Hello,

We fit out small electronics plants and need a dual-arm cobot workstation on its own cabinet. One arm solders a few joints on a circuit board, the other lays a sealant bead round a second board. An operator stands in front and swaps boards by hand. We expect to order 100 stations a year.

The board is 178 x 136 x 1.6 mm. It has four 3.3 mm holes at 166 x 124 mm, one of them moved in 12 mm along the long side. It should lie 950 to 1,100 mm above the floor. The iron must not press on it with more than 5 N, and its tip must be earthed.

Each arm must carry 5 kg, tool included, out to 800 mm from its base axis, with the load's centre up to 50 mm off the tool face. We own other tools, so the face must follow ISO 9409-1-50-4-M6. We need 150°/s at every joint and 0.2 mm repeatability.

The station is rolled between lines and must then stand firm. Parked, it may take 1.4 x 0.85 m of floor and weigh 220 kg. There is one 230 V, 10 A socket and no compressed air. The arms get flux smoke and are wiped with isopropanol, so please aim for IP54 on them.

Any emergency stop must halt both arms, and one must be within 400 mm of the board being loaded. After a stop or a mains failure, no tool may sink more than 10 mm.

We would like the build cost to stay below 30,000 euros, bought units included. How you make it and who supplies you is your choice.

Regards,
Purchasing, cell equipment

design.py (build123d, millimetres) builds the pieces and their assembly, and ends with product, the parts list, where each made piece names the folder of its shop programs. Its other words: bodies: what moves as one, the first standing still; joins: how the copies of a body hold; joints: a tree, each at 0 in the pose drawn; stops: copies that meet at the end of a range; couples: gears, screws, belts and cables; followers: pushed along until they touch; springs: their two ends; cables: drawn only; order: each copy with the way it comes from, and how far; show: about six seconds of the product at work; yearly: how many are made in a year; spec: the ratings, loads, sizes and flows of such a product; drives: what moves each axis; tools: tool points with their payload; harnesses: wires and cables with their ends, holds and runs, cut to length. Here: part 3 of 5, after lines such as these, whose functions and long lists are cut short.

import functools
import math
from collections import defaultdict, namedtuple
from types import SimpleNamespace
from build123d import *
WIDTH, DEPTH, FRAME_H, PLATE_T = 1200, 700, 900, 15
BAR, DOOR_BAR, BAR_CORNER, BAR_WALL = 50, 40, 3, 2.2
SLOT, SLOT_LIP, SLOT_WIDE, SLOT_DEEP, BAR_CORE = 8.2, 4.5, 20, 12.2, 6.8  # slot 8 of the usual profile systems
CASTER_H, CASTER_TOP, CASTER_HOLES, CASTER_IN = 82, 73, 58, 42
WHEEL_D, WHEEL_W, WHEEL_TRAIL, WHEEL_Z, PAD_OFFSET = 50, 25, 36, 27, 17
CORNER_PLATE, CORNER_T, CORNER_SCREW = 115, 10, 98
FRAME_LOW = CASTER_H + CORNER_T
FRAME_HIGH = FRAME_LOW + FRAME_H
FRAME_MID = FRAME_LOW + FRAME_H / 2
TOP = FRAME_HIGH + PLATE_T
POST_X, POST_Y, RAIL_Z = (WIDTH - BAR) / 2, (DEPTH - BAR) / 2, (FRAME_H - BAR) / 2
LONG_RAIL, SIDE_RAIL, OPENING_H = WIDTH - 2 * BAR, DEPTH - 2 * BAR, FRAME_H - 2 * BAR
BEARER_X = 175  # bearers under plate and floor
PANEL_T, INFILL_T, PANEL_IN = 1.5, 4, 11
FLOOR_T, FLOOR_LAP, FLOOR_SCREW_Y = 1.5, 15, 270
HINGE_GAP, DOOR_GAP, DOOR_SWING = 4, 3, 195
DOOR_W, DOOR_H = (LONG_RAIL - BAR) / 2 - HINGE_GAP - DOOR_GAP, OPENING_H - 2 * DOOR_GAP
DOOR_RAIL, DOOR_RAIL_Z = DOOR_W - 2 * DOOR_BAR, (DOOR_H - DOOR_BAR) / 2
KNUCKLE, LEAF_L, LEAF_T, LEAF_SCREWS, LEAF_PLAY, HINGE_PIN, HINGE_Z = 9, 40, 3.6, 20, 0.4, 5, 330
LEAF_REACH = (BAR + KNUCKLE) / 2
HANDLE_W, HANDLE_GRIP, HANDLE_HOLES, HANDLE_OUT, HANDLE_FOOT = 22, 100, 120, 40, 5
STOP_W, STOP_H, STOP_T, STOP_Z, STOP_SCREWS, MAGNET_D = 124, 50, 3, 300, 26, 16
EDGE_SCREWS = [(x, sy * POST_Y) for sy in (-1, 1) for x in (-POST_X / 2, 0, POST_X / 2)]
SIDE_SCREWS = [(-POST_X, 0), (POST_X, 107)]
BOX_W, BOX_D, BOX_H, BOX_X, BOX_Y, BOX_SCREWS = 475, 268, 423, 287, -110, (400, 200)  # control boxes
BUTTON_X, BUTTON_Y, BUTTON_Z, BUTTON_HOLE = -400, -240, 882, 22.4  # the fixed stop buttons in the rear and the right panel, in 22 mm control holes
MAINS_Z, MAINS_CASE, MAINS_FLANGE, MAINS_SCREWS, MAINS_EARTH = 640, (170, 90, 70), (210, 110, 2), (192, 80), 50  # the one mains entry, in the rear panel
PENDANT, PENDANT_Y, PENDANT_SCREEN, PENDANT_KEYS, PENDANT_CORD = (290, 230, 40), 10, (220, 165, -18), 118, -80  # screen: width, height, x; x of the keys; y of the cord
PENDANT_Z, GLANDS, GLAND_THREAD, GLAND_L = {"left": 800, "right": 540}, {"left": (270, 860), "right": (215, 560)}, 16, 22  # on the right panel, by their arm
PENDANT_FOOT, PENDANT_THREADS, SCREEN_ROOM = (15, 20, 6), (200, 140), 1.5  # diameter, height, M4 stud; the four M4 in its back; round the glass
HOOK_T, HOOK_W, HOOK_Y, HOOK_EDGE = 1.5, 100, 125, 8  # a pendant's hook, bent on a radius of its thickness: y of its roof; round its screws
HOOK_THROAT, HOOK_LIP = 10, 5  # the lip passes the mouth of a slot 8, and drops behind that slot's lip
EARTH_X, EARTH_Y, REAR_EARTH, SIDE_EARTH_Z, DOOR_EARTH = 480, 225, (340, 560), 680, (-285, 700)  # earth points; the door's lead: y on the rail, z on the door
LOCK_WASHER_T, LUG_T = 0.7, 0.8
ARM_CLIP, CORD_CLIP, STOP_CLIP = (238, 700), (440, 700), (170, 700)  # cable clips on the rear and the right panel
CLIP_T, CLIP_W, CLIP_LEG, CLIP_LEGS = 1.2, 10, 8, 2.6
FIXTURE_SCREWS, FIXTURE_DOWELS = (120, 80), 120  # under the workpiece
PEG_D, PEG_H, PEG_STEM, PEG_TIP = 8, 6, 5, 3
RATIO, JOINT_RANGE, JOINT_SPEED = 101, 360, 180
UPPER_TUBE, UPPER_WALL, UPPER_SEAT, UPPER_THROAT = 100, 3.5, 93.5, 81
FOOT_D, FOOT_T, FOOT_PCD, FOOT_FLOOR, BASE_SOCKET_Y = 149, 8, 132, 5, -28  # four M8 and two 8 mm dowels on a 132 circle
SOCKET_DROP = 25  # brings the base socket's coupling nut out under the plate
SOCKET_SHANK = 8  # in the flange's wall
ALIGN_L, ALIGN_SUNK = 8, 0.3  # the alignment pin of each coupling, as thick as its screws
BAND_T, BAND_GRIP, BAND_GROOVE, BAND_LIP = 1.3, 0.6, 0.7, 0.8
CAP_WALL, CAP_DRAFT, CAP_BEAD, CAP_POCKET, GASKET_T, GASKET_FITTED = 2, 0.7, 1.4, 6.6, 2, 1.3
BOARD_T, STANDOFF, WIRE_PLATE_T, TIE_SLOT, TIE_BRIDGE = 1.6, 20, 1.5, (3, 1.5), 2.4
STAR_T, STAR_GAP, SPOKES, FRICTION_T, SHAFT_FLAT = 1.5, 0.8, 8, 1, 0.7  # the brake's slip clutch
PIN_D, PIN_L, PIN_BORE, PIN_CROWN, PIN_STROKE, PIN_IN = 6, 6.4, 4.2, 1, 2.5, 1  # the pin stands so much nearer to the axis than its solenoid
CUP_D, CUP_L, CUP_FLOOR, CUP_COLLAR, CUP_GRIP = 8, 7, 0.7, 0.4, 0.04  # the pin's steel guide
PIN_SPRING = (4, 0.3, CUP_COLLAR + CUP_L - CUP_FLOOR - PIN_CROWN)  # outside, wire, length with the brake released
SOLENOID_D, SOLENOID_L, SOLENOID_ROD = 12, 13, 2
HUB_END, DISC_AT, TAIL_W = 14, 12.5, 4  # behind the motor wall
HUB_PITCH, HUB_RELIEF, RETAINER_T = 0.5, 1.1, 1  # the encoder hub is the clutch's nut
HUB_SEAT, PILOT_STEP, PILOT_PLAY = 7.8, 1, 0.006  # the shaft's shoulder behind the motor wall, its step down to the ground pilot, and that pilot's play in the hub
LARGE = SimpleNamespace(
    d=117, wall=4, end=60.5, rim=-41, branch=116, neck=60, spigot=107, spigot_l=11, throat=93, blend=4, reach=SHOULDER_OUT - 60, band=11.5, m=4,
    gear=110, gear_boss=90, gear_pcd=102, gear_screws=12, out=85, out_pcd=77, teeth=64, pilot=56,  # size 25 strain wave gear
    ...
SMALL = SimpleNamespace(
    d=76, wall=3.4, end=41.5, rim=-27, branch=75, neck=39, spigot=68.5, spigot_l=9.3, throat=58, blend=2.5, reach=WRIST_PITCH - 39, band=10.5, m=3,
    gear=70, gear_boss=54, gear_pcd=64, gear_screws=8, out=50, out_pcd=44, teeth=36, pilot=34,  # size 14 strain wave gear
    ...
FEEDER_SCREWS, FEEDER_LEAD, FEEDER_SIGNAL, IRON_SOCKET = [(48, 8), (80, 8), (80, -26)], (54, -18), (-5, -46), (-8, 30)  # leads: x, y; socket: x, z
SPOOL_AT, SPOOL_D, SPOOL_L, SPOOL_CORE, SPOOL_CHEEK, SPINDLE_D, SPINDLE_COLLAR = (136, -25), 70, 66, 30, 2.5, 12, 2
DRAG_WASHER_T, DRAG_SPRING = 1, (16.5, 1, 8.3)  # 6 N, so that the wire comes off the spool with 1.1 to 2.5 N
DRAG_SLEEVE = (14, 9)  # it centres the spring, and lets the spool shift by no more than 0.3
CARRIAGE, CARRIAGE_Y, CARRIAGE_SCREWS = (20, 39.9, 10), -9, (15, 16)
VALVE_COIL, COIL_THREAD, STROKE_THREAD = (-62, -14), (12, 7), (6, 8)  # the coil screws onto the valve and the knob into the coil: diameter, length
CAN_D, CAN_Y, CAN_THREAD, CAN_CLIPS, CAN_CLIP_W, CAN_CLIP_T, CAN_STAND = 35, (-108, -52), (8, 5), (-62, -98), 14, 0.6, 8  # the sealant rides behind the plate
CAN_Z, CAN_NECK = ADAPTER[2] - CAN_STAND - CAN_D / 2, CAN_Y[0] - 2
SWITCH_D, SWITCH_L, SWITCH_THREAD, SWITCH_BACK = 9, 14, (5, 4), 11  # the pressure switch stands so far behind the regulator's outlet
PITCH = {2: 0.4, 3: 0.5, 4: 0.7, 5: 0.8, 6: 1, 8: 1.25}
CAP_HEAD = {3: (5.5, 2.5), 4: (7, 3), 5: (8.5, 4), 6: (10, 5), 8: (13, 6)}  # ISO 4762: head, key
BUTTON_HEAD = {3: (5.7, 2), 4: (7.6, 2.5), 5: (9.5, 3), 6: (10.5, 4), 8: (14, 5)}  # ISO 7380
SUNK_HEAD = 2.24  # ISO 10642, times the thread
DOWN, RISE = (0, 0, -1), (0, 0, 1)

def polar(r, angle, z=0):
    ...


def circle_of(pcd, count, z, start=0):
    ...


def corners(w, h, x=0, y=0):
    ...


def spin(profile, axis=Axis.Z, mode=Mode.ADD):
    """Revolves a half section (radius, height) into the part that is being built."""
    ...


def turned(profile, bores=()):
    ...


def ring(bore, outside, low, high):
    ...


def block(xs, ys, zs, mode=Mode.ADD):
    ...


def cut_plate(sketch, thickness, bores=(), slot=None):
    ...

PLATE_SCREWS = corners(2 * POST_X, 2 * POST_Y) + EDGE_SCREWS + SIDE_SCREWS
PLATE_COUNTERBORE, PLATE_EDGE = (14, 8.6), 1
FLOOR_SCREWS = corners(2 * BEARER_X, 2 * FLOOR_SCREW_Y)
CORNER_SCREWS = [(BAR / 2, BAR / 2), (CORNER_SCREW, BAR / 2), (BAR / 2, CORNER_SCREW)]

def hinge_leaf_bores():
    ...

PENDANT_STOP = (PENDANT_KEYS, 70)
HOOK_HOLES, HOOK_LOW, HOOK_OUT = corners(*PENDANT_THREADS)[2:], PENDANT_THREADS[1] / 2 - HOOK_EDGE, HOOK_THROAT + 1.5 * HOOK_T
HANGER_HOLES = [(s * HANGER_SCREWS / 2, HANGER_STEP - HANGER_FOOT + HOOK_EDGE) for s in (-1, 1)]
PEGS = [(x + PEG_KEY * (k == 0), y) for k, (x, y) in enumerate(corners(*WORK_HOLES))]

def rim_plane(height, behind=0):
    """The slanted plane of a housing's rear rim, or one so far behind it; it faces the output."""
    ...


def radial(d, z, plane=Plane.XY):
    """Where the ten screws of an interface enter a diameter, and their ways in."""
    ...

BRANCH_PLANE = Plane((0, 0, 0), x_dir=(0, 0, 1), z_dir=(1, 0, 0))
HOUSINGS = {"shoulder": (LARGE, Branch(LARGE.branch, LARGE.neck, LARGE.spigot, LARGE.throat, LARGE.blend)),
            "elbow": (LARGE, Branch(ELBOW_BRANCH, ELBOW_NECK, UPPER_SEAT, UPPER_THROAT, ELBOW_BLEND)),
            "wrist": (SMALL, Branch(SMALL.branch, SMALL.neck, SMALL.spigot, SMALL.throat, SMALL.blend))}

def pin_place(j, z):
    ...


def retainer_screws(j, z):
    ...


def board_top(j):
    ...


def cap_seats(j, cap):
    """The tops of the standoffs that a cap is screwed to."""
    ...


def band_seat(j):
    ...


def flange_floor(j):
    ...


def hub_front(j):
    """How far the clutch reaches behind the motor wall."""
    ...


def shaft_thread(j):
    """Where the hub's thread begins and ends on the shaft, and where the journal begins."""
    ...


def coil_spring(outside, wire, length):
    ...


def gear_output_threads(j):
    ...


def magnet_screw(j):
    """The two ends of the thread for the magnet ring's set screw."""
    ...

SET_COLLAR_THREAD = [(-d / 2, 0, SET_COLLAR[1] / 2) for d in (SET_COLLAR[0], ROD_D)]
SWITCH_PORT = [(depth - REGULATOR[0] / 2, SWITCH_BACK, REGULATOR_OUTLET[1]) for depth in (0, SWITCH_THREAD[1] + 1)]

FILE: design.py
# ================================================================ standard parts
def make_screw(standard, m, length):
    r = m / 2
    shank = [(0, -length), (r, -length)]
    if standard == "ISO4762":
        (head, key), top = CAP_HEAD[m], m
        profile = shank + [(r, 0), (head / 2, 0), (head / 2, top), (0, top)]
    elif standard == "ISO7380":
        (head, key), top = BUTTON_HEAD[m], 0.55 * m
        profile = shank + [(r, 0), (head / 2, 0), (head / 2, 0.2 * top), (0.41 * head, 0.65 * top), (0.6 * key, top), (0, top)]
    elif standard == "ISO10642":
        head, key, top = SUNK_HEAD * m, BUTTON_HEAD[m][1], 0
        profile = shank + [(r, r - head / 2), (head / 2, 0), (0, 0)]
    else:
        key, top = m / 2, 0
        profile = shank + [(r, 0), (0, 0)]
    with BuildPart() as screw:
        spin(profile)
        with BuildSketch(Plane.XY.offset(top)):
            RegularPolygon(key / 2, 6, major_radius=False)
        extrude(amount=-0.4 * m, mode=Mode.SUBTRACT)
    return screw.part


def make_hexagon_bolt(m, length):
    with BuildPart() as bolt:
        spin([(0, -length), (m / 2, -length, 0.1 * m), (m / 2, 0), (0, 0)])
        with BuildSketch():
            RegularPolygon(CAP_HEAD[m][0] / 2, 6, major_radius=False)
        extrude(amount=2 * m / 3)
    return bolt.part


def make_carriage_bolt():
    with BuildPart() as bolt:
        spin([(0, -25), (2.5, -25, 0.5), (2.5, -9), (2.2, -8.5), (2.2, 0), (6.5, 0), (6.5, 0.8), (5, 2), (2.5, 2.8), (0, 3)])
        block((-2.5, 2.5), (-2.5, 2.5), (-3.5, 0))
    return bolt.part


def make_nut(m, across, high, insert=0):
    corner, edge = across / math.sqrt(3), 0.12 * high
    crown = [(0.47 * across, high), (0.4 * across, high + insert)] if insert else []
    with BuildPart() as nut:
        spin([(m / 2, 0), (across / 2 - 0.01, 0), (corner + 0.01, edge), (corner + 0.01, high - edge), (across / 2 - 0.01, high), *crown, (m / 2, high + insert)])
        with BuildSketch():
            RegularPolygon(across / 2, 6, major_radius=False)
        extrude(amount=high + insert, mode=Mode.INTERSECT)
    return nut.part


def make_dowel(d, length):
    return turned([(0, 0), (d / 2, 0, 0.4), (d / 2, length, 0.4), (0, length)])


def make_drag_washer():
    bore, (d, long) = SPINDLE_D / 2 + 0.05, DRAG_SLEEVE
    return turned([(bore, 0), (10, 0), (10, DRAG_WASHER_T), (d / 2, DRAG_WASHER_T), (d / 2, long), (bore, long)])


def make_drag_spring():
    return coil_spring(*DRAG_SPRING)


def make_spindle_washer():
    return turned(ring(6.4, 18, 0, 1.6))


def make_e_clip():
    with BuildSketch() as flat:
        Circle(5.5)
        Circle(2.5, mode=Mode.SUBTRACT)
        Rectangle(4.1, 7, align=(Align.CENTER, Align.MIN), mode=Mode.SUBTRACT)
    return cut_plate(flat.sketch, 0.7)


def standoff_thread(length):
    return min(6, length - 1.5)


def make_standoff(length):
    deep = length - standoff_thread(length)
    with BuildPart() as standoff:
        spin([(0, -6), (1.5, -6), (1.5, -0.75), (1.175, -0.75), (1.175, 0), (3.25, 0), (3.25, length), (1.5, length), (1.5, deep), (0, deep)])
        with BuildSketch():
            RegularPolygon(2.75, 6, major_radius=False, rotation=30)
        extrude(amount=length + 6, both=True, mode=Mode.INTERSECT)
    return standoff.part


def make_cable_clip(d):
    r, bend, end = (d + CLIP_T) / 2, 1 + CLIP_T / 2, d / 2 + CLIP_LEG + CLIP_W / 2
    loop, leg = r + CLIP_T / 2, CLIP_LEGS - CLIP_T / 2
    fall = math.degrees(math.asin((loop - leg - bend) / (r + bend)))
    knee = polar(r + bend, fall)[0]
    with BuildPart() as clip:
        with BuildLine(Plane.XZ) as path:
            Line((end, CLIP_T / 2), (0, CLIP_T / 2))
            CenterArc((0, loop), r, -90, -270 - fall)
            CenterArc((knee, leg + bend), bend, 180 - fall, 90 + fall)
            Line((knee, leg), (end, leg))
        with BuildSketch(Plane((end, 0, CLIP_T / 2), x_dir=(0, 1, 0), z_dir=(-1, 0, 0))):
            Rectangle(CLIP_W, CLIP_T)
        sweep(path=path.line)
        with Locations((d / 2 + CLIP_LEG, 0)):
            Cylinder(2.2, CLIP_W, mode=Mode.SUBTRACT)
        fillet(clip.edges().filter_by(Axis.Z).group_by(Axis.X)[-1], 0.4 * CLIP_W)
    return clip.part


# ================================================================ the list of pieces
def made(folder, material, finish, **more):
    return {"folder": folder, "material": material, "finish": finish, **more}


def bought(name, material, finish, grams, **more):
    return {"bought": name, "material": material, "finish": finish, "grams": grams, **more}


def thread(d, start, end, male=False, pitch=0):
    return {"male": male, "d": d, "pitch": pitch or PITCH[d], "from": list(start), "to": list(end)}


ALU, PROFILE, CAST_ALU = "aluminium 6061-T6", "aluminium 6063-T6", "aluminium A356"  # the castings are used as cast, since the shop cannot heat treat them
FRAME_GREY, JOINT_GREY, WRIST_WHITE, TUBE_GREY, CAP_BLUE = "#96929a anodised", "#c4c4c0 paint", "#eeeeea paint", "#aeb2c8 anodised", "#6c66d4 plastic"
TOOL_BLUE, TOOL_LIGHT, TOOL_YELLOW = "#0f78b4 anodised", "#78b0dc anodised", "#f0c020 anodised"
CASTER = "levelling caster 73 x 73, wheel 50, 82 high, 250 kg"
MAINS_UNIT = "closed mains distribution unit 230 V 10 A: C14 inlet, lockable two-pole main switch, 10 A 30 mA breaker, two locking C13 outlets, two M6 earth points"
BOX_UNIT = ("arm control box 230 V to 48 V 600 W, with computer, 600 J capacitor buffer for box and arm, 10 A electronic fuse, brake chopper, RS-485 terminator, "
            "and safety board with a timed category 1 stop, which a mains failure starts too: "
            "two-channel inputs for pendant, button and link, and a two-channel link output that is on while its own pendant and button are closed")
PENDANT_UNIT = "teach pendant 24 V 12 W with touch screen, start key, two-channel emergency stop and cord"
FEEDER_UNIT = "solder wire feeder 24 V 6 W, geared motor, two rollers, and temperature control for a 48 V iron"
SLIDE_UNIT = "profile rail and carriage miniature 9, long, 75 long, 2.55 kN"
VALVE_UNIT = "electromagnetic needle dispensing valve 24 V 8 W, 10 bar, normally shut, with stroke knob, 16 gauge tip and hose fitting"
SPOOL_UNIT = "spool of solder wire 1 mm"
SOLENOID_UNIT = "tubular push solenoid 12 V, 2 W, 12 x 13, 1.1 N at 2.5 stroke, 3 N held, solder pins"
M8_SOCKET, M8_PLUG = [thread(8, (0, 0, 0), (0, 0, -SOCKET_SHANK), True, 1), thread(8, (0, 0, 2), (0, 0, 9), True, 1)], [thread(8, (0, 0, 3), (0, 0, 9), pitch=1)]
PIECES = {
    "Top plate": made("top_plate", ALU, "#ffd092 anodised"),
    "Post": made("post", PROFILE, FRAME_GREY),
    "Long rail": made("long_rail", PROFILE, FRAME_GREY),
    "Side rail": made("side_rail", PROFILE, FRAME_GREY),
    "Centre post": made("centre_post", PROFILE, FRAME_GREY),
    "Door stile": made("door_stile", PROFILE, FRAME_GREY),
    "Door rail": made("door_rail", PROFILE, FRAME_GREY),
    "Left panel": made("left_panel", "steel DC01", "#e4e4e4 paint"),
    "Right panel": made("right_panel", "steel DC01", "#e4e4e4 paint"),
    "Rear panel": made("rear_panel", "steel DC01", "#e4e4e4 paint"),
    "Floor panel": made("floor_panel", "galvanised steel DX51D", "zinc steel"),
    "Door infill": made("door_infill", "acrylic", "#7f7980 plastic"),
    "Caster plate": made("caster_plate", "mild steel S235", "#2c5054 paint"),
    "Hinge leaf": made("hinge_leaf", ALU, FRAME_GREY),
    "Hinge pin": made("hinge_pin", "stainless steel 303", "stainless steel"),
    "Door stop": made("door_stop", "mild steel S235", "zinc steel"),
    "Side edge strip": bought("panel edge strip for slot 8, 2.8 m", "rubber", "grey rubber", 130),
    "Rear edge strip": bought("panel edge strip for slot 8, 3.8 m", "rubber", "grey rubber", 175),
    "Door edge strip": bought("panel edge strip for slot 8, 1.6 m", "rubber", "grey rubber", 60),
    "Caster top": bought(CASTER, "mild steel", "#505052 paint", 220),
    "Caster body": bought(CASTER, "aluminium", "#6a6a6a paint", 330),
    "Caster foot": bought(CASTER, "rubber", "#48484a plastic", 110),
    "Caster wheel": bought(CASTER, "PA6", "black plastic", 45),
    "Handle": bought("bow handle for profile, holes at 120", "zinc", "#45455a paint", 150),
    "Hammer nut": bought("hammer-head T-slot nut for profile, slot 8, M4, steel", "mild steel", "zinc steel", 3.3, threads=[thread(4, (0, 0, 1.5), (0, 0, -3.4))]),
    "Door magnet": bought("countersunk pot magnet 16 x 5, 40 N", "steel", "nickel", 6),
    "Control box": bought(BOX_UNIT, "steel", "light grey paint", 16000, threads=[thread(6, (*p, 0), (*p, 14)) for p in corners(*BOX_SCREWS)]),
    "Mains unit": bought(MAINS_UNIT, "steel", "light grey paint", 900,
                         threads=[thread(6, (s * MAINS_EARTH, 0, -MAINS_CASE[2]), (s * MAINS_EARTH, 0, 12 - MAINS_CASE[2])) for s in (-1, 1)]),
    "Mains knob": bought(MAINS_UNIT, "PA6", "red plastic", 12),
    "Pendant": bought(PENDANT_UNIT, "ABS", "grey plastic", 1300, threads=[thread(4, (*p, 0), (*p, PENDANT_FOOT[2] + 2)) for p in corners(*PENDANT_THREADS)]
                      + [thread(16, (*PENDANT_STOP, PENDANT[2]), (*PENDANT_STOP, PENDANT[2] - 10), pitch=1)]),
    "Pendant screen": bought(PENDANT_UNIT, "glass", "black plastic", 90),
    "Pendant stop": bought(PENDANT_UNIT, "PA6", "red plastic", 10, threads=[thread(16, (0, 0, 0), (0, 0, -8), True, 1)]),
    "Pendant foot": bought("rubber buffer 15 x 20 with M4 stud", "rubber", "black rubber", 5, threads=[thread(4, (0, 0, PENDANT_FOOT[1]), (0, 0, sum(PENDANT_FOOT[1:])), True)]),
    "Pendant hook": made("pendant_hook", "steel DC01", "zinc steel"),
    "Pendant hanger": made("pendant_hanger", "steel DC01", "zinc steel"),
    "Cable gland": bought("cable gland M16 x 1.5 for 4 to 8 mm", "PA6", "light grey plastic", 6, threads=[thread(GLAND_THREAD, (0, 0, 0), (0, 0, -8), True, 1.5)]),
    "Gland nut": bought("panel nut M16 x 1.5", "PA6", "light grey plastic", 1.3, threads=[thread(GLAND_THREAD, (0, 0, 0), (0, 0, 5), pitch=1.5)]),
    "Earth stud": bought("weld stud M6 x 10, ISO 13918 PT, steel 4.8, copper plated", "mild steel S235", "copper plated steel", 2, threads=[thread(6, (0, 0, 2), (0, 0, 10), True)]),
    "Earth lock washer": bought("toothed lock washer M6, DIN 6797 A, 6.4 x 11 x 0.7", "spring steel", "zinc steel", 0.3),
    "Stop button": bought("emergency stop button 22 mm, one-piece, 40 mm head, twist release, 2 NC", "PA6", "red plastic", 45, threads=[thread(22, (0, 0, 0), (0, 0, -12), True, 1)]),
    "Stop button nut": bought("panel nut M22 x 1", "PA6", "black plastic", 3, threads=[thread(22, (0, 0, 0), (0, 0, 5), pitch=1)]),
    "Solder fixture": made("solder_fixture", "phenolic laminate", "#f07878 plastic"),
    "Sealant fixture": made("sealant_fixture", ALU, "#8a3440 anodised"),
    "Peg": made("peg", "stainless steel 303", "stainless steel"),
    "Rest pin": made("rest_pin", "stainless steel 303", "stainless steel"),
    "Workpiece": bought("customer's circuit board 178 x 136", "FR4", "white plastic", 70, prop=True),
    "Base foot": made("base_foot", ALU, "aluminium"),
    "Base socket": bought("circular connector M12 power, L-coded, 5 pins, panel, front mount, 63 V, 16 A", "brass", "nickel", 22, threads=[thread(16, (0, 0, 0), (0, 0, -FOOT_FLOOR), True, 1.5)]),
    "Socket extension": bought(f"threaded extension M16 x 1.5, male to female, {SOCKET_DROP} long", "brass", "nickel", 38,
                               threads=[thread(16, (0, 0, 0), (0, 0, -FOOT_FLOOR), True, 1.5), thread(16, (0, 0, SOCKET_DROP), (0, 0, SOCKET_DROP - 7), pitch=1.5)]),
    "Shoulder housing": made("shoulder_housing", CAST_ALU, JOINT_GREY),
    "Elbow housing": made("elbow_housing", CAST_ALU, JOINT_GREY),
    "Wrist housing": made("wrist_housing", CAST_ALU, WRIST_WHITE),
    "Forearm bend": made("forearm_bend", CAST_ALU, JOINT_GREY),
    "Shoulder lid": made("shoulder_lid", "PP", CAP_BLUE),
    "Elbow cap": made("elbow_cap", "PP", CAP_BLUE),
    "Wrist cap": made("wrist_cap", "PP", CAP_BLUE),
    "Tube adapter": made("tube_adapter", ALU, "aluminium"),
    "Upper tube": made("upper_tube", ALU, TUBE_GREY),
    "Forearm tube": made("forearm_tube", ALU, TUBE_GREY),
    "Tool flange": made("tool_flange", ALU, "aluminium"),
    "Tool board": made("tool_board", "FR4", "green"),
    "Tool socket": bought("circular connector M8, 8 pins, panel, 30 V, 1.5 A", "brass", "nickel", 6, threads=M8_SOCKET),
    "Tool plug": bought("moulded cable plug M8, 8 pins, 30 V, 1.5 A", "PVC", "light grey plastic", 7, threads=M8_PLUG),
    "Heater socket": bought("circular connector M8, 3 pins, panel, 60 V, 4 A", "brass", "nickel", 6, threads=M8_SOCKET),
    "Heater plug": bought("moulded cable plug M8, 3 pins, 60 V, 4 A", "PVC", "light grey plastic", 7, threads=M8_PLUG),
    "Socket cap": bought("knurled dust cap for an M8 socket", "aluminium", "aluminium", 1, threads=M8_PLUG),
    "Brake cup": made("brake_cup", "alloy steel 42CrMo4", "steel"),
    "Brake pin": made("brake_pin", "alloy steel 42CrMo4", "steel"),
    "Brake spring": made("brake_spring", "spring steel", "steel"),
    "Solenoid": bought(SOLENOID_UNIT, "steel", "zinc steel", 8),
    "Solenoid plunger": bought(SOLENOID_UNIT, "steel", "steel", 1.1),
    "Optical head": bought("reflective optical encoder head 3.3 V, A and B, for lines of 0.151 pitch, surface mount", "PPS", "black plastic", 0.3),
    "Tool adapter": made("tool_adapter", ALU, "#0c5a1c anodised"),
    "Carrier": made("carrier", ALU, TOOL_BLUE),
    "Feeder guard": made("feeder_guard", ALU, "#20dcf0 anodised"),
    "Arc plate": made("arc_plate", "aluminium 7075-T6", TOOL_LIGHT),
    "Slide plate": made("slide_plate", ALU, "#9c98c0 anodised"),
    "Knob": made("knob", ALU, TOOL_YELLOW),
    "Iron block": made("iron_block", ALU, TOOL_LIGHT),
    "Iron clamp": made("iron_clamp", ALU, TOOL_YELLOW),
    "Iron saddle": made("iron_saddle", ALU, "#9c98c0 anodised"),
    "Nozzle holder": made("nozzle_holder", ALU, TOOL_YELLOW),
    "Guide rod": made("guide_rod", "stainless steel 303", "stainless steel"),
    "Set collar": bought("set collar DIN 705 A 7, 7 x 12 x 8, tapped M4", "mild steel", "zinc steel", 4.4, threads=[thread(4, *SET_COLLAR_THREAD)]),
    "Iron spring": made("iron_spring", "spring steel", "steel"),
    "Drag spring": made("drag_spring", "spring steel", "steel"),
    "Spindle": made("spindle", "stainless steel 303", "stainless steel"),
    "Iron": bought("robot soldering iron 48 V 100 W with heater, sensor, thermal fuse and earthed tip", "stainless steel", "#ececf0 paint", 70),
    "Slide rail": bought(SLIDE_UNIT, "bearing steel", "bright steel", 28),
    "Slide carriage": bought(SLIDE_UNIT, "bearing steel", "bright steel", 26, threads=[thread(3, (*p, CARRIAGE[2]), (*p, CARRIAGE[2] - 3)) for p in corners(*CARRIAGE_SCREWS)]),
    "Carriage bolt": bought("carriage bolt M5 x 25, DIN 603, class 8.8, zinc plated", "zinc steel", "zinc steel", 5.5, threads=[thread(5, (0, 0, -25), (0, 0, -9), True)]),
    "Nozzle": bought("solder wire nozzle for 1 mm wire", "stainless steel", "stainless steel", 5),
    "Feeder": bought(FEEDER_UNIT, "aluminium", "#b87880 paint", 620, threads=[thread(4, (*p, 0), (*p, 9)) for p in FEEDER_SCREWS]),
    "Feeder outlet": bought(FEEDER_UNIT, "aluminium", "#20c030 paint", 14),
    "Feeder lever": bought(FEEDER_UNIT, "aluminium", "#f0c4c0 paint", 6),
    "Spool": bought(SPOOL_UNIT, "PS", "#0a5a14 plastic", 45),
    "Solder coil": bought(SPOOL_UNIT, "tin", "#f2f2f2 paint", 500),
    "Drag washer": bought("nylon shoulder washer 12.1 x 14 x 9, flange 20 x 1", "PA6", "white plastic", 0.6),
    "Spindle washer": bought("large washer M6, DIN 9021, 6.4 x 18 x 1.6", "mild steel", "zinc steel", 2.8),
    "E-clip": {"bought": "DIN6799 5"},
    **{f"Nut M{m}": {"bought": f"ISO4032 M{m}"} for m in (4, 6)},
    **{f"Cable clip {d}": bought(f"nylon P-clip {d} mm, 10 wide, M4, black", "pa6", "black plastic", 0.6, flexible=True) for d in (3, 4, 5, 6, 10)},
    "Back plate": made("back_plate", ALU, TOOL_BLUE),
    "Cable bush": bought("rubber grommet bush for a 15 mm hole, 15 x 12, 6 mm plate", "rubber", "black rubber", 0.6),
    "Valve clamp": made("valve_clamp", ALU, "#6460c8 anodised"),
    "Valve": bought(VALVE_UNIT, "stainless steel", "#e8ecf0 paint", 70, threads=[thread(COIL_THREAD[0], (0, 0, VALVE_COIL[0]), (0, 0, VALVE_COIL[0] + COIL_THREAD[1]), True, 1)]),
    "Valve coil": bought(VALVE_UNIT, "steel", "#142878 paint", 85,
                         threads=[thread(d, (0, 0, z), (0, 0, z + s * (long + 2)), pitch=1) for s, z, (d, long) in zip((1, -1), VALVE_COIL, (COIL_THREAD, STROKE_THREAD))]),
    "Valve knob": bought(VALVE_UNIT, "acetal", "white plastic", 5, threads=[thread(STROKE_THREAD[0], (0, 0, VALVE_COIL[1]), (0, 0, VALVE_COIL[1] - STROKE_THREAD[1]), True)]),

    "Sealant can": bought("piston can 35 x 56 with 40 ml of sealant and liquefied R1234ze propellant, 3.2 bar at 20 C from full to empty, self-closing M8 x 1 outlet", "aluminium", "#e8ecf0 paint", 65,
                          threads=[thread(CAN_THREAD[0], (0, 0, CAN_NECK), (0, 0, CAN_NECK - CAN_THREAD[1]), True, 1)]),
    "Sealant regulator": bought("miniature diaphragm fluid regulator, set by its knob from 0.5 to 2.5 bar, M8 x 1 inlet, M5 gauge port and hose fitting", "aluminium", "#e8ecf0 paint", 24,
                                threads=[thread(CAN_THREAD[0], (0, 0, CAN_NECK), (0, 0, CAN_NECK - CAN_THREAD[1] - 1), pitch=1), thread(SWITCH_THREAD[0], *SWITCH_PORT)]),
    "Pressure switch": bought("miniature diaphragm pressure switch M5, 24 V, closed above 0.3 bar, with lead", "stainless steel", "stainless steel", 6,
                              threads=[thread(SWITCH_THREAD[0], (0, 0, 0), (0, 0, -SWITCH_THREAD[1]), True)]),
    "Can clip": bought("spring steel tool clip for 35 mm, open type", "spring steel", "zinc steel", 7, flexible=True),
}
for size, frame_size, gear_torque, motor, gear_grams, motor_grams, tail_grams in (
        (LARGE, 25, "108 N m average, 157 N m peak, 284 N m momentary", "85 x 13, bore 51, 1.4 N m, wound for 3030 rpm at 48 V", (740, 530, 170), (164, 168, 120), (1.8, 4.1)),
        (SMALL, 14, "11 N m average, 28 N m peak, 54 N m momentary", "50 x 8, bore 26, 0.25 N m", (265, 145, 40), (40, 43, 32), (0.9, 2.2))):
    gear_unit = f"strain wave reducer, hollow simplicity unit {frame_size} with crossed roller bearing, {RATIO} to 1, {gear_torque}"
    motor_unit, tail_unit = f"frameless torque motor {motor}", f"thin section ball bearing {size.tube} x {size.tail} x {TAIL_W}"
    bearing, poles = "BEARING 6805" if size is LARGE else "BEARING 6803", "{} pairs of {} mm poles".format(*size.poles)
    for label, entry in {
        "Output flange": (ALU, "aluminium"), "Cable tube": (ALU, "aluminium"), "Wire plate": ("aluminium 5052-H32", "aluminium"),
        "Rotor shaft": made(f"rotor_shaft_{size.name}", "steel C45", "steel", threads=[thread(size.bearing[0], *[(0, 0, z) for z in shaft_thread(size)[:2]], True, HUB_PITCH)]),
        "Encoder hub": made(f"encoder_hub_{size.name}", "stainless steel 303", "stainless steel",
                            threads=[thread(size.bearing[0], (0, 0, -hub_front(size)), (0, 0, HUB_RELIEF - HUB_SEAT), pitch=HUB_PITCH)]),
        "Bearing retainer": ("stainless steel 304", "stainless steel"), "Brake spacer": ("stainless steel 304", "stainless steel"), "Friction washer": ("phosphor bronze", "bronze"),
        "Sliding ring": ("acetal (POM)", "#77726e plastic"), "Sealing band": ("rubber EPDM", "#c4c4c0 plastic" if size is LARGE else "#e4e4e0 plastic"),
        "Brake star": ("spring steel", "steel"), "Cap gasket": ("foam", "black rubber"), "Drive board": ("FR4", "green"),
        "Gear case": bought(gear_unit, "alloy steel", "grey steel", gear_grams[0]),
        "Gear output": bought(gear_unit, "bearing steel", "bright steel", gear_grams[1],
                              threads=[thread(size.m, b.at, (*b.at[:2], size.face - b.thread)) for b in gear_output_threads(size)]),
        "Wave generator": bought(gear_unit, "bearing steel", "bright steel", gear_grams[2]),
        "Stator": bought(motor_unit, "laminated silicon steel", "steel", motor_grams[0]),
        "Windings": bought(motor_unit, "copper, potted", "copper", motor_grams[1]),
        "Rotor": bought(motor_unit, "steel ring with neodymium magnets", "nickel", motor_grams[2]),
        "Bearing inner ring": {"bought": bearing}, "Bearing outer ring": {"bought": bearing},
        "Tail inner ring": bought(tail_unit, "bearing steel", "steel", tail_grams[0]),
        "Tail outer ring": bought(tail_unit, "bearing steel", "steel", tail_grams[1]),
        "Shaft seal": bought("rotary shaft seal {} x {} x {}, type G, nbr".format(*size.seal), "rubber", "black rubber", 2),
        "O-ring": {"bought": f"ORING {size.pilot - 2.5}x1.5"},
        "Wave washer": bought(f"wave spring washer for a bearing, {size.bearing[1] - 0.4} x {size.bearing[1] - 4.6} x 0.3, 40 N", "spring steel", "steel", 0.4, flexible=True),
        "Disc spring": bought("disc spring, ball bearing series, {} x {} x {}, ".format(*size.clutch) + ("1.3 high, 110 N" if size is LARGE else "1.0 high, 80 N"), "spring steel", "steel",
                              2.8 if size is LARGE else 1.2, flexible=True),
        "Board bush": bought(f"split nylon snap bush for a {size.tube} mm hole, 1.6 mm panel", "pa6", "black plastic", round(size.tube / 100, 1), flexible=True),
        "Code disc": bought(f"reflective encoder disc {size.disc}, bore {size.hub}, {size.lines} lines of 0.151 pitch", "aluminium", "chrome", round(size.disc ** 2 / 1400, 1)),
        "Magnet ring": bought(f"magnetic encoder ring {size.magnet}, bore {size.tube}, absolute, {poles}, hub tapped M2", "ferrite on steel", "black", round(size.magnet / 3),
                              threads=[thread(2, *magnet_screw(size))]),
        "Magnetic head": bought(f"magnetic absolute encoder head 3.3 V, 18 bit SSI, for {poles}, surface mount", "PPS", "black plastic", 0.1),
    }.items():
        PIECES[f"{label} {size.name}"] = entry if isinstance(entry, dict) else made(f"{label} {size.name}".lower().replace(" ", "_"), *entry)


# ================================================================ where each copy stands, what it moves with, and when it is fitted
PLACES, BODIES, SLOTTED, CLIPS, PENDANTS, EARTHS = defaultdict(list), defaultdict(list, frame=[]), [], {}, {}, {}
ORDER, JOINS, JOINTS, STOPS, COUPLES, DRIVES, SPRINGS, FOLLOWERS, TOOLS, CORDS = [], [], [], [], [], [], [], [], [], []
SCREW_NAMES = {"ISO4762": "Cap screw", "ISO7380": "Button screw", "ISO10642": "Sunk screw", "ISO4026": "Set screw", "ISO4017": "Hexagon bolt"}


def place(point, z=RISE, x=None):
    return Plane(point, x_dir=x, z_dir=z).location


def spot(at, point=(0, 0, 0)):
    return [round(v, 3) for v in (at * Pos(*point)).position]


def way(at, direction=RISE):
    return [round(v, 6) for v in (at * Pos(*direction)).position - at.position]


def fit(piece, at, body="frame"):
    PLACES[piece].append(at)
    copy = f"{piece}-{len(PLACES[piece])}"
    BODIES[body].append(copy)
    return copy


def put(steps, copies, comes_from=None, travel=40, **how):
    step = {"put": [copies] if isinstance(copies, str) else list(copies), **how}
    steps.append({**step, "from": list(comes_from), "travel": travel} if comes_from else step)
    return copies


def group(steps, name, comes_from=None, travel=40, **how):
    """Steps done aside, whose result is then put in as one."""
    inner = []
    steps.append({"group": name, "steps": inner})
    put(steps, "@" + name, comes_from, travel, **how)
    return inner


def screws(steps, standard, m, length, places, body="frame", clear=2, then=None):
    """Screws that point one way; then: the move that takes them out of a narrow place. In arms and tools they go in with threadlocker; those of the gears are 12.9."""
    piece = f"{SCREW_NAMES[standard]} M{m}x{length}"
    PIECES[piece] = {"bought": f"{standard} M{m}x{length}", "finish": "zinc steel"}
    copies = [fit(piece, at, body) for at in places]
    return put(steps, copies, path=[way(places[0], (0, 0, length + clear)), list(then)]) if then else put(steps, copies, way(places[0]), length + clear)


def dowel(steps, d, length, at, tight_in, body="frame"):
    PIECES[f"Dowel {d}x{length}"] = {"bought": f"ISO2338 {d}x{length}"}
    copy = put(steps, fit(f"Dowel {d}x{length}", at, body), way(at), length)
    JOINS.append([copy, tight_in, "press"])  # m6 in H7, both drawn at the nominal size
    return copy


def alignment_pin(steps, j, at, skirt, z, tight_in, body):
    """It stands out of a spigot along x, into the notch of a skirt of that diameter."""
    dowel(steps, j.m, ALIGN_L, at * place((skirt / 2 - ALIGN_SUNK - ALIGN_L, 0, z), X), tight_in, body)


def slot_nuts(m, places, body="frame"):
    """Each place lies on a bar's face, with x along the slot. The nuts slide in from the bar's end before it is fitted."""
    piece = f"Slot nut M{m}"
    PIECES[piece] = bought(f"T-slot nut for profile, slot 8, M{m}, drop-in with ball, steel", "mild steel", "zinc steel", 13.8, threads=[thread(m, (0, 0, 1.2), (0, 0, -6.4))])
    for at in places:
        seat = at * Pos(0, 0, -SLOT_LIP)
        steps, axis = min(SLOTTED, key=lambda bar: bar[1].distance_to(seat.position))
        if len(steps) == 1 or not steps[1]["put"][0].startswith("Slot nut"):
            steps.insert(1, {"put": [], "from": [round(v) for v in axis % 0], "travel": round(axis.length)})
        steps[1]["put"].append(fit(piece, seat, body))


def hammer_nuts(steps, places, body):
    """They go in through the slot's mouth and lock with a quarter turn."""
    for at in places:
        put(steps, fit("Hammer nut", at * Pos(0, 0, -SLOT_LIP), body), way(at), 20, turn={"at": spot(at), "axis": way(at), "angle": 90})


def standoffs(steps, lengths, places, body):
    for length in lengths:
        PIECES[f"Standoff M3x{length}"] = bought(f"male-female hexagon standoff M3 x {length} + 6, 5.5 across flats, brass", "brass", "brass", round(0.22 * length, 1),
                                                 threads=[thread(3, (0, 0, -0.75), (0, 0, -6), True), thread(3, (0, 0, length), (0, 0, length - standoff_thread(length)))])
    return put(steps, [fit(f"Standoff M3x{length}", at, body) for length, at in zip(lengths, places)], way(places[0]), 30)


def upright(steps, name, piece, length, at, comes_from=None, travel=40, body="frame"):
    inner = group(steps, name, comes_from, travel)
    SLOTTED.append((inner, at * Edge.make_line((0, 0, -length / 2), (0, 0, length / 2))))
    return put(inner, fit(piece, at, body))


def rail(steps, name, piece, length, at, comes_from=None, travel=40, body="frame"):
    """A bar with a button screw in each end; the heads slide into the slots of its neighbours."""
    upright(steps, name, piece, length, at, comes_from, travel, body)
    for turn in (0, 180):
        screws(SLOTTED[-1][0], "ISO7380", 8, 20, [at * Rot(turn, 0, 0) * Pos(0, 0, length / 2 + SLOT_LIP)], body)


def cable_clip(steps, d, screw_at, path, body="frame"):
    """Returns the clip as a hold for a harness."""
    at = screw_at * Pos(-d / 2 - CLIP_LEG, 0, 0)
    return {"by": put(steps, fit(f"Cable clip {d}", at, body), path=path), "at": spot(at, (0, 0, d / 2 + CLIP_T)), "along": way(at, Y)}


def panel_clip(d, screw_at):
    from_above = [way(screw_at, (0, 0, 60)), [0, 0, 400]]
    screws(ORDER, "ISO7380", 4, 10, [screw_at * Pos(0, 0, -PANEL_T) * FLIP])
    hold = cable_clip(ORDER, d, screw_at, from_above)
    put(ORDER, fit("Nut M4", screw_at * Pos(0, 0, CLIP_LEGS) * Rot(0, 0, 30)), path=from_above)
    return hold


def mains_entry():
    """The closed unit keeps all 230 V terminals inside it; moulded cords go on to the control boxes."""
    lugs = [MAINS_AT * Pos(*p) for p in corners(*MAINS_SCREWS)]
    steps = group(ORDER, "mains unit", Y, 120)
    put(steps, [fit("Mains unit", MAINS_AT), fit("Mains knob", MAINS_AT * Pos(0, 0, MAINS_FLANGE[2] + 6))])
    for s in (-1, 1):
        earth_screw(steps, (s, "mains"), MAINS_AT * Pos(-s * MAINS_EARTH, 0, -MAINS_CASE[2]) * FLIP, 10)
    screws(ORDER, "ISO7380", 4, 10, [lug * Pos(0, 0, MAINS_FLANGE[2]) for lug in lugs])
    put(ORDER, [fit("Nut M4", lug * Pos(0, 0, -PANEL_T) * FLIP) for lug in lugs], FRONT)


def park_pendant(side):
    """The operator lifts an arm's pendant off its hanger with 15 N, and hooks it into the slot of the top front rail, right before that arm's fixture.
    He starts each cycle with it once his hands are clear, and has its emergency stop 270 from the board."""
    panel_at, entry = (place((POST_X + PANEL_T / 2, *p), X, Y) for p in ((PENDANT_Y, PENDANT_Z[side]), GLANDS[side]))
    gland = put(ORDER, fit("Cable gland", entry), X)
    put(ORDER, fit("Gland nut", entry * Pos(0, 0, -PANEL_T) * FLIP), LEFT)
    hanger = put(ORDER, fit("Pendant hanger", panel_at), X)
    screws(ORDER, "ISO7380", 4, 10, [panel_at * Pos(*p, HOOK_T) for p in HANGER_HOLES])
    put(ORDER, [fit("Nut M4", panel_at * Pos(*p, -PANEL_T) * FLIP) for p in HANGER_HOLES], LEFT)
    steps, at = group(ORDER, f"{side} pendant", path=[[0, 0, HOOK_LIP + 2], [60, 0, 0]]), panel_at * Pos(0, 0, PENDANT_FOOT[1])
    pendant, screen, _ = put(steps, [fit("Pendant", at), fit("Pendant screen", at * Pos(PENDANT_SCREEN[2], 0, PENDANT[2] - 2)), fit("Pendant stop", at * Pos(*PENDANT_STOP, PENDANT[2]))])
    JOINS.append([screen, pendant, "glue"])  # as the pendant is sold
    back = at * Rot(0, 180, 0)
    hook = put(steps, fit("Pendant hook", back), LEFT)
    screws(steps, "ISO7380", 4, 8, [back * Pos(*p, HOOK_T) for p in HOOK_HOLES])
    put(steps, [fit("Pendant foot", panel_at * Pos(*p)) for p in corners(*PENDANT_THREADS)[:2]], LEFT)
    JOINS.append([hook, hanger, "rests"])
    PENDANTS[side] = SimpleNamespace(copy=pendant, at=at, gland={"by": gland, "at": spot(entry, (0, 0, GLAND_L - 5)), "along": X})


def earth_stud(steps, name, at, panel_copy):
    """A welded stud; a ring terminal lies between its lock washer and its nut."""
    stud, ring_at = put(steps, fit("Earth stud", at), way(at)), at * Pos(0, 0, 1 + LOCK_WASHER_T)
    JOINS.append([stud, panel_copy, "weld"])
    EARTHS[name] = stud, ring_at, put(steps, fit("Earth lock washer", at * Pos(0, 0, 1)), way(at))
    put(steps, fit("Nut M6", ring_at * Pos(0, 0, LUG_T)), way(at))


def earth_screw(steps, name, at, length, body="frame"):
    """The lock washer bites through the anodising; a ring terminal lies between it and the screw's head."""
    washer, ring_at = put(steps, fit("Earth lock washer", at, body), way(at)), at * Pos(0, 0, LOCK_WASHER_T)
    screw, = screws(steps, "ISO7380", 6, length, [ring_at * Pos(0, 0, LUG_T)], body)
    EARTHS[name] = screw, ring_at, washer


def panel(steps, name, piece, strip, thickness, at, comes_from, travel, body="frame", studs=()):
    inner = group(steps, name, comes_from, travel)
    sheet = put(inner, fit(piece, at * Pos(0, 0, -thickness / 2), body))
    for stud in studs:
        earth_stud(inner, *stud, sheet)
    put(inner, fit(strip, at, body), in_place="wound")  # pushed onto the edge all round


X, Y, LEFT, FRONT = (1, 0, 0), (0, 1, 0), (-1, 0, 0), (0, -1, 0)
FLIP = Rot(180, 0, 0)
MAINS_AT = place((0, POST_Y + PANEL_T / 2, MAINS_Z), Y, LEFT)
BUTTONS = {"side": place((POST_X + PANEL_T / 2, BUTTON_Y, BUTTON_Z), X), "rear": place((BUTTON_X, POST_Y + PANEL_T / 2, BUTTON_Z), Y)}


def build_cabinet():
    low, high = FRAME_MID - RAIL_Z, FRAME_MID + RAIL_Z
    for level, z in (("bottom", low), ("top", high)):
        rail(ORDER, f"{level} front rail", "Long rail", LONG_RAIL, place((0, -POST_Y, z), X, Y), X if z == high else None, WIDTH)
        for s in (-1, 1):
            rail(ORDER, f"{level} bearer {'left' if s < 0 else 'right'}", "Side rail", SIDE_RAIL, place((s * BEARER_X, 0, z), Y, X), (s, 0, 0), 450)
        rail(ORDER, f"{level} rear rail", "Long rail", LONG_RAIL, place((0, POST_Y, z), X, Y), X, WIDTH)
        if z == low:
            rail(ORDER, "centre post", "Centre post", OPENING_H, place((0, -POST_Y, FRAME_MID), RISE, X), X, WIDTH / 2)
    stop = place((0, BAR / 2 - POST_Y, FRAME_MID + STOP_Z), Y, RISE)
    slot_nuts(6, [stop * Pos(s * STOP_SCREWS / 2, 0, 0) for s in (-1, 1)])
    put(ORDER, fit("Door stop", stop * Rot(0, 0, 90)), Y)
    screws(ORDER, "ISO7380", 6, 12, [stop * Pos(s * STOP_SCREWS / 2, 0, STOP_T) for s in (-1, 1)])
    panel(ORDER, "rear panel", "Rear panel", "Rear edge strip", PANEL_T, place((0, POST_Y, FRAME_MID), FRONT, X), X, WIDTH,
          studs=[((s, "rear"), place((s * REAR_EARTH[0], POST_Y - PANEL_T / 2, REAR_EARTH[1]), FRONT, (s, 0, 0))) for s in (-1, 1)])
    for k, p in enumerate(corners(2 * POST_X, 2 * POST_Y), 1):
        upright(ORDER, f"post {k}", "Post", FRAME_H, Pos(*p, FRAME_MID), RISE, FRAME_H)
    for s, side in ((-1, "left"), (1, "right")):
        rail(ORDER, f"bottom {side} rail", "Side rail", SIDE_RAIL, place((s * POST_X, 0, low), Y, X), DOWN, 60)
    slot_nuts(6, [place((*p, FRAME_LOW + BAR), RISE, Y) for p in FLOOR_SCREWS])
    put(ORDER, fit("Floor panel", Pos(0, 0, FRAME_LOW + BAR)), X, WIDTH)
    screws(ORDER, "ISO7380", 6, 12, [Pos(*p, FRAME_LOW + BAR + FLOOR_T) for p in FLOOR_SCREWS])
    for s, side in ((-1, "left"), (1, "right")):
        put(ORDER, fit("Control box", Pos(s * BOX_X, BOX_Y, FRAME_LOW + BAR + FLOOR_T)), (s, 0, 0), 600)
        screws(ORDER, "ISO7380", 6, 12, [Pos(*p, FRAME_LOW + BAR) * FLIP for p in corners(*BOX_SCREWS, s * BOX_X, BOX_Y)])
        panel(ORDER, f"{side} panel", f"{side.title()} panel", "Side edge strip", PANEL_T, place((s * POST_X, 0, FRAME_MID), X, Y), RISE, FRAME_H,
              studs=[((s, "side"), place((s * (POST_X - PANEL_T / 2), EARTH_Y, SIDE_EARTH_Z), (-s, 0, 0), Y))])
        rail(ORDER, f"top {side} rail", "Side rail", SIDE_RAIL, place((s * POST_X, 0, high), Y, X), RISE, 60)
        for name, y in (("rail", EARTH_Y), ("rail front", DOOR_EARTH[0])):
            at = place((s * LONG_RAIL / 2, y, high), (-s, 0, 0), Y)
            slot_nuts(6, [at])
            earth_screw(SLOTTED[-1][0], (s, name), at, 12)
    for button in BUTTONS.values():
        put(ORDER, fit("Stop button", button), way(button))
        put(ORDER, fit("Stop button nut", button * Pos(0, 0, -PANEL_T) * FLIP), way(button, DOWN))
    mains_entry()
    for s, side in ((-1, "left"), (1, "right")):
        park_pendant(side)
        CLIPS[side] = panel_clip(10, place((s * ARM_CLIP[0], POST_Y - PANEL_T / 2, ARM_CLIP[1]), FRONT, (-s, 0, 0)))
    CLIPS["pendant"] = panel_clip(6, place((CORD_CLIP[0], POST_Y - PANEL_T / 2, CORD_CLIP[1]), FRONT, LEFT))
    CLIPS["rear"] = panel_clip(5, place((-CORD_CLIP[0], POST_Y - PANEL_T / 2, CORD_CLIP[1]), FRONT, LEFT))
    CLIPS["side"] = panel_clip(5, place((POST_X - PANEL_T / 2, *STOP_CLIP), LEFT, Y))
    for k, corner in enumerate(corners(WIDTH, DEPTH)):
        at = Pos(*corner, CASTER_H) * Rot(0, 0, 90 * k)
        slot_nuts(8, [at * place((*p, CORNER_T), DOWN, along) for p, along in zip(CORNER_SCREWS[1:], (X, Y))])
        put(ORDER, fit("Caster plate", at), DOWN)
        screws(ORDER, "ISO10642", 8, 25, [at * Pos(*CORNER_SCREWS[0]) * FLIP])
        screws(ORDER, "ISO10642", 8, 20, [at * Pos(*p) * FLIP for p in CORNER_SCREWS[1:]])
        caster, fork, wheel = at * Pos(CASTER_IN, CASTER_IN, -CASTER_H) * Rot(0, 0, 90), f"caster {k + 1}", f"caster wheel {k + 1}"
        axle = caster * place((WHEEL_TRAIL, 0, WHEEL_Z), Y)  # the feet stand screwed down; winding them up to roll has no joint
        put(ORDER, [fit("Caster top", caster), fit("Caster body", caster, fork), fit("Caster foot", caster * Pos(-PAD_OFFSET, 0, 0), fork), fit("Caster wheel", axle, wheel)], DOWN)
        screws(ORDER, "ISO4017", 6, 12, [caster * Pos(*p, CASTER_H - 4) * FLIP for p in corners(CASTER_HOLES, CASTER_HOLES)], clear=70)
        JOINTS.append({"name": f"{fork} swivel", "type": "hinge", "on": "frame", "moves": fork, "at": spot(caster, (0, 0, 70)), "axis": RISE})
        JOINTS.append({"name": f"{fork} roll", "type": "hinge", "on": fork, "moves": wheel, "at": spot(axle), "axis": way(axle)})
    slot_nuts(8, [place((*p, FRAME_HIGH), RISE, X) for p in EDGE_SCREWS] + [place((*p, FRAME_HIGH), RISE, Y) for p in SIDE_SCREWS])
    steps = group(ORDER, "plate", RISE)
    put(steps, fit("Top plate", Pos(0, 0, FRAME_HIGH)))
    for s in (-1, 1):
        earth_screw(steps, (s, "plate"), place((s * EARTH_X, EARTH_Y, FRAME_HIGH), DOWN), 10)
    screws(ORDER, "ISO4762", 8, 18, [Pos(*p, TOP - PLATE_COUNTERBORE[1]) for p in PLATE_SCREWS])


def build_door(s, name):
    outer = LONG_RAIL / 2 - HINGE_GAP
    middle, lock, axis = s * (outer - DOOR_W / 2), s * (outer - DOOR_W + DOOR_BAR / 2), (s * (outer + HINGE_GAP / 2), -POST_Y - LEAF_REACH)

    def leaf(steps, z, facing, body):
        at = Pos(*axis, z) * Rot(0, 0 if facing > 0 else 180, 0)
        hammer_nuts(steps, [at * place((-HINGE_GAP / 2, LEAF_REACH, k * LEAF_SCREWS / 2), X, (0, 0, k)) for k in (-1, 1)], body)
        copy = put(steps, fit("Hinge leaf", at, body), way(at, X))
        screws(steps, "ISO10642", 4, 12, [at * place(b.at, X) for b in hinge_leaf_bores()[:2]], body, 6, (0, -60, 0))
        return copy

    fixed = [leaf(ORDER, FRAME_MID + k * (HINGE_Z + LEAF_L / 2 + LEAF_PLAY * (k > 0)), -s, "frame") for k in (-1, 1)]
    steps = group(ORDER, name, FRONT, 80, turn={"at": [*axis, FRAME_MID], "axis": [0, 0, s], "angle": 90})
    stile = upright(steps, f"{name} hinge stile", "Door stile", DOOR_H, Pos(s * (outer - DOOR_BAR / 2), -POST_Y, FRAME_MID), body=name)
    for k, level in enumerate(("bottom", "middle", "top")):
        z = FRAME_MID + (k - 1) * DOOR_RAIL_Z
        rail(steps, f"{name} {level} rail", "Door rail", DOOR_RAIL, place((middle, -POST_Y, z), X, Y), RISE, DOOR_H, name)
        if k == 0:
            upright(steps, f"{name} lock stile", "Door stile", DOOR_H, Pos(lock, -POST_Y, FRAME_MID), RISE, body=name)
        if k < 2:
            panel(steps, f"{name} infill {k + 1}", "Door infill", "Door edge strip", INFILL_T, place((middle, -POST_Y, z + DOOR_RAIL_Z / 2), FRONT, X), RISE, DOOR_H, name)
    leaves = [leaf(steps, FRAME_MID + k * (HINGE_Z - LEAF_L / 2), s, name) for k in (-1, 1)]
    handle, magnet = place((lock, -POST_Y - DOOR_BAR / 2, FRAME_MID), FRONT, RISE), place((lock, DOOR_BAR / 2 - POST_Y, FRAME_MID + STOP_Z), Y, RISE)
    slot_nuts(6, [handle * Pos(k * HANDLE_HOLES / 2, 0, 0) for k in (-1, 1)], name)
    put(steps, fit("Handle", handle, name), FRONT)
    screws(steps, "ISO7380", 6, 16, [handle * Pos(k * HANDLE_HOLES / 2, 0, HANDLE_FOOT) for k in (-1, 1)], name)
    hammer_nuts(steps, [magnet], name)
    catch = put(steps, fit("Door magnet", magnet, name), Y)
    screws(steps, "ISO10642", 4, 12, [magnet * Pos(0, 0, 4)], name)
    earth = place((s * (outer - DOOR_BAR / 2), DOOR_BAR / 2 - POST_Y, DOOR_EARTH[1]), Y, RISE)
    slot_nuts(6, [earth], name)
    earth_screw(steps, (s, "door"), earth, 12, name)
    for z, upper_leaf, body in ((FRAME_MID - HINGE_Z, leaves[0], name), (FRAME_MID + HINGE_Z + LEAF_PLAY, fixed[1], "frame")):
        JOINS.append([put(ORDER, fit("Hinge pin", Pos(*axis, z), body), RISE, 2 * LEAF_L), upper_leaf, "glue"])
    JOINTS.append({"name": name, "type": "hinge", "on": "frame", "moves": name, "at": [*axis, FRAME_MID - HINGE_Z], "axis": [0, 0, s], "range": [0, DOOR_SWING]})
    STOPS.append({"joint": name, "at": 0, "between": [catch, "Door stop-1"]})
    STOPS.append({"joint": name, "at": DOOR_SWING, "between": [stile, "Post-1" if s < 0 else "Post-2"]})


def build_fixture(piece, centre, floor, rests=()):
    at = Pos(*centre, TOP)
    for s in (-1, 1):
        dowel(ORDER, 6, 16, at * Pos(s * FIXTURE_DOWELS / 2, 0, -8), "Top plate-1")
    fixture = put(ORDER, fit(piece, at), RISE)
    screws(ORDER, "ISO10642", 6, 20, [at * Pos(*p, floor) for p in corners(*FIXTURE_SCREWS)])
    pegs = put(ORDER, [fit("Peg", at * Pos(*p, floor)) for p in PEGS] + [fit("Rest pin", at * Pos(*p, floor)) for p in rests], RISE)
    work = put(ORDER, fit("Workpiece", at * Pos(0, 0, floor + PEG_H)), RISE)
    JOINS.extend([[peg, fixture, "glue"] for peg in pegs] + [[work, peg, "rests"] for peg in pegs])


def build_joint(name, j, at, housing_piece, cap_piece, cap, inner, outer, carried, comes_from, sense=1):
    """One joint module between two links. carried: its housing belongs to the outer link and its flange to the inner one."""
    case, out = (outer, inner) if carried else (inner, outer)
    rotor, brake, release, clutch, front, back = f"{name} rotor", f"{name} brake", f"{name} solenoid", f"{name} slip clutch", way(at), way(at, DOWN)
    steps = group(ORDER, name, comes_from, 30)

    def part(label, z=0, body=case):
        return fit(f"{label} {j.name}", at * Pos(0, 0, z), body)

    shell = put(steps, fit(housing_piece, at, case))
    branch = HOUSINGS[housing_piece.split()[0].lower()][1]
    alignment_pin(steps, j, at * BRANCH_PLANE.location, UPPER_TUBE if branch.spigot == UPPER_SEAT else band_seat(j), branch.neck + j.spigot_l / 2, shell, case)
    guide = at * Pos(*pin_place(j, j.wall_back))
    cup = put(steps, fit("Brake cup", guide, case), back, 55)
    rear = put(steps, [part("Bearing inner ring", j.wall_front - j.bearing[2], rotor), part("Bearing outer ring", j.wall_front - j.bearing[2])], front, 80)
    put(steps, part("Bearing retainer", j.wall_front), front, 70)
    screws(steps, "ISO7380", 3, 6, [at * Pos(*p) for p in retainer_screws(j, j.wall_front + RETAINER_T)], case, 65)
    stator, windings = put(steps, [part("Stator", j.stack_z), part("Windings", j.stack_z)], front, 70)
    aside = group(steps, rotor, front, 90)
    shaft = put(aside, part("Rotor shaft", 0, rotor))
    magnets = put(aside, part("Rotor", j.stack_z, rotor), back, 45)
    aside = group(steps, f"{name} gear", front)
    gear, output, wave = put(aside, [part("Gear case"), part("Gear output", 0, out), part("Wave generator", 0, rotor)])
    seal = put(aside, part("Shaft seal", j.gear_back), back, 10)
    # The gear's screws reach three diameters into the casting, whose threads bear 8.8 kN (small: 5.3). They are tightened to 3.5 (1.5) N m, which is 4.4 (2.5) kN,
    # and then hold 400 (96) N m by friction.
    screws(steps, "ISO4762", j.m, j.gear_screw, [at * Pos(*p) for p in circle_of(j.gear_pcd, j.gear_screws, j.gear_top, 180 / j.gear_screws)], case)
    put(steps, part("Sliding ring", j.end), front, 10)
    nose = put(steps, [part("Bearing inner ring", j.face - j.bearing[2], rotor), part("Bearing outer ring", j.face - j.bearing[2], out)], front, 15)
    aside = group(steps, f"{name} flange", front, 20)
    flange = put(aside, part("Output flange", 0, out))
    put(aside, part("Wave washer", j.face, out), back, 15)
    put(aside, part("O-ring", j.face - j.bearing[2] / 2, out), back, 10)
    screws(steps, "ISO4762", j.m, j.out_screw, [at * Pos(*p) for p in circle_of(j.out_pcd, j.gear_screws, flange_floor(j))], out)
    tube = put(steps, part("Cable tube", 0, out), front, 100)
    star_z = j.wall_back - STAR_GAP - STAR_T
    put(steps, part("Brake spacer", 0, rotor), back, 55)
    put(steps, part("Friction washer", star_z + STAR_T, rotor), back, 55)
    star = put(steps, fit(f"Brake star {j.name}", at * Pos(0, 0, star_z) * Rot(0, 0, j.solenoid[1] + 180 / SPOKES), clutch), back, 55)
    washer = put(steps, part("Friction washer", star_z - FRICTION_T, rotor), back, 55)
    first = Pos(0, 0, star_z - FRICTION_T + 0.1)
    for seat in (first, first * Pos(0, 0, -j.clutch[2]) if j.cones == 1 else Pos(0, 0, j.wall_back - hub_front(j) - 0.1) * FLIP):
        put(steps, fit(f"Disc spring {j.name}", at * seat, rotor), back, 55)
    aside = group(steps, f"{name} encoder hub", back, 25)  # tightened onto the shaft's shoulder with threadlocker; the keyed washers keep the clutch's drag off it
    hub = put(aside, part("Encoder hub", j.wall_back, rotor))  # it lies on the anvil while its bearing is pressed in; the inner ring later slides over the cable tube
    tail = put(aside, [part("Tail inner ring", j.wall_back - HUB_END, out), part("Tail outer ring", j.wall_back - HUB_END, rotor)], back, 15)
    disc = put(steps, part("Code disc", j.wall_back - DISC_AT, rotor), back, 15)
    put(steps, part("Magnet ring", j.wall_back - HUB_END, out), back, 15)
    screws(steps, "ISO4026", 2, 6, [at * Pos(0, 0, j.wall_back - HUB_END) * place(magnet_screw(j)[1], LEFT) * Pos(0, 0, 6)], out)  # slackened, it lets flange and tube come out
    spring_z = PIN_CROWN - CUP_COLLAR
    spring = put(steps, fit("Brake spring", guide * Pos(0, 0, spring_z), case), back, 55)
    pin = put(steps, fit("Brake pin", guide * Pos(0, 0, -CUP_COLLAR), brake), back, 55)
    posts = [at * Pos(*polar(j.post_r, a, j.wall_back)) * FLIP for a in j.posts]
    standoffs(steps, [STANDOFF] * len(posts), posts, case)
    aside = group(steps, f"{name} board", back, 50)
    under = at * Pos(0, 0, j.wall_back - STANDOFF)
    board = put(aside, fit(f"Drive board {j.name}", under * FLIP, case))
    heads = put(aside, [fit(piece, under * Rot(0, 0, angle) * Pos(r, 0, 0), case) for piece, (r, angle) in (("Optical head", j.optic), (f"Magnetic head {j.name}", j.sensor))], front, 10)
    bush = put(aside, part("Board bush", j.wall_back - STANDOFF), back, 20)
    coil = under * Pos(*polar(*j.solenoid))
    solenoid, plunger = put(aside, [fit("Solenoid", coil, case), fit("Solenoid plunger", coil, release)], front, 10)
    tops = [p * Pos(0, 0, STANDOFF + BOARD_T) for p in posts]
    upper = standoffs(steps, [tiers[0] for tiers in cap.standoffs], tops, case)
    low, high = cap.standoffs[0]
    plate = put(steps, part("Wire plate", board_top(j) - low - WIRE_PLATE_T), back, 30)
    tops = [p * Pos(0, 0, low + WIRE_PLATE_T) for p, tiers in zip(tops, cap.standoffs) if len(tiers) > 1]
    standoffs(steps, [high] * len(tops), tops, case)

    JOINS.extend([[a, b, "press"] for a, b in ((rear[0], shaft), (nose[0], shaft), (wave, shaft), (seal, gear), (tail[1], hub), (cup, shell))]
                 + [[a, b, "glue"] for a, b in ((stator, shell), (magnets, shaft), (tube, flange), (disc, hub))]
                 + [[a, board, "solder"] for a in (*heads, solenoid)] + [[bush, board, "snap"]])
    axis = way(at, (0, 0, -sense if carried else sense))
    JOINTS.append({"name": name, "type": "hinge", "on": inner, "moves": outer, "at": spot(at, (0, 0, j.gear_top)), "axis": axis, "range": [-JOINT_RANGE, JOINT_RANGE]})  # the controller keeps the links apart
    JOINTS.append({"name": rotor, "type": "hinge", "on": case, "moves": rotor, "at": spot(at), "axis": front})
    JOINTS.append({"name": release, "type": "slide", "on": case, "moves": release, "at": spot(coil, (0, 0, SOLENOID_L / 2)), "axis": back, "range": [0, PIN_STROKE]})
    JOINTS.append({"name": brake, "type": "slide", "on": case, "moves": brake, "at": spot(guide, (0, 0, PIN_L / 3)), "axis": back, "range": [0, PIN_STROKE]})
    FOLLOWERS.append({"joint": brake, "between": [pin, plunger], "toward": 1})
    # The star slips between its bronze washers (friction 0.17) at 1.08 N m under 220 N; small: 0.26 under 79.
    # That is 109 (27) N m at the joint, and 156 (37) with the gear's friction: within the gear's momentary peak.
    # The springs work on the flat of their curve: a wrist's pair is squeezed by 0.8, and gives 70 to 80 N if the stack is 0.26 short or 0.14 long.
    JOINTS.append({"name": clutch, "type": "hinge", "on": rotor, "moves": clutch, "at": spot(at, (0, 0, star_z + STAR_T / 2)), "axis": front, "holds_by": [washer, star]})
    COUPLES.append({"follows": rotor, "drive": name, "ratio": sense * RATIO, "between": [wave, gear if carried else output], "unit": True})
    DRIVES.append({"joint": name, "by": [stator, magnets], "rated": j.rated, "peak": j.peak, "speed": JOINT_SPEED, "brake": True})
    STOPS.extend({"joint": release, "at": end, "between": [plunger, solenoid]} for end in (0, PIN_STROKE))
    SPRINGS.append({"copy": spring, "from": [brake, spot(guide, (0, 0, spring_z))], "to": [case, spot(guide, (0, 0, spring_z + PIN_SPRING[2]))]})
    return SimpleNamespace(name=name, j=j, at=at, case=case, out=out, cap=cap, cap_piece=cap_piece, shell=shell, flange=flange, board=board, plate=plate, windings=windings, last=upper[-1])


def screw_ring(j, at, d, z, body):
    for point, inward in radial(d, z):
        screws(ORDER, "ISO10642", j.m, j.ring_screw, [at * place(point, -Vector(inward))], body, 20)


def couple_flange(module):
    j = module.j
    screw_ring(j, module.at, band_seat(j), j.reach - j.spigot_l / 2, module.out)
    band = put(ORDER, fit(f"Sealing band {j.name}", module.at * Pos(0, 0, j.reach - BAND_LIP - j.band), module.out), in_place="threaded")  # parked on the neighbour and then pulled over the screws
    JOINS.append([band, module.flange, "press"])  # stretched into its groove
    return band


def close_joint(module):
    j, at, back = module.j, module.at, way(module.at, DOWN)
    gasket = put(ORDER, fit(f"Cap gasket {j.name}", at * rim_plane(j.rim, GASKET_T).location, module.case), back, 50)  # drawn free; the cap squeezes it by 35 %
    JOINS.append([gasket, module.shell, "glue"])  # self-adhesive, so that it stays on the narrow, slanted rim while the cap goes on
    put(ORDER, fit(module.cap_piece, at, module.case), back, 50)
    screws(ORDER, "ISO7380", 3, 6, [at * Pos(x, y, z - CAP_WALL) * FLIP for x, y, z in cap_seats(j, module.cap)], module.case, 30)


def wired_socket(steps, side, piece, at, body="frame"):
    """It gets its wires on the bench. They go through the hole ahead of it, crimped but still without their housing, and turn with it as it is screwed in."""
    return put(group(steps, f"{side} {piece.lower()}", way(at)), fit(piece, at, body))
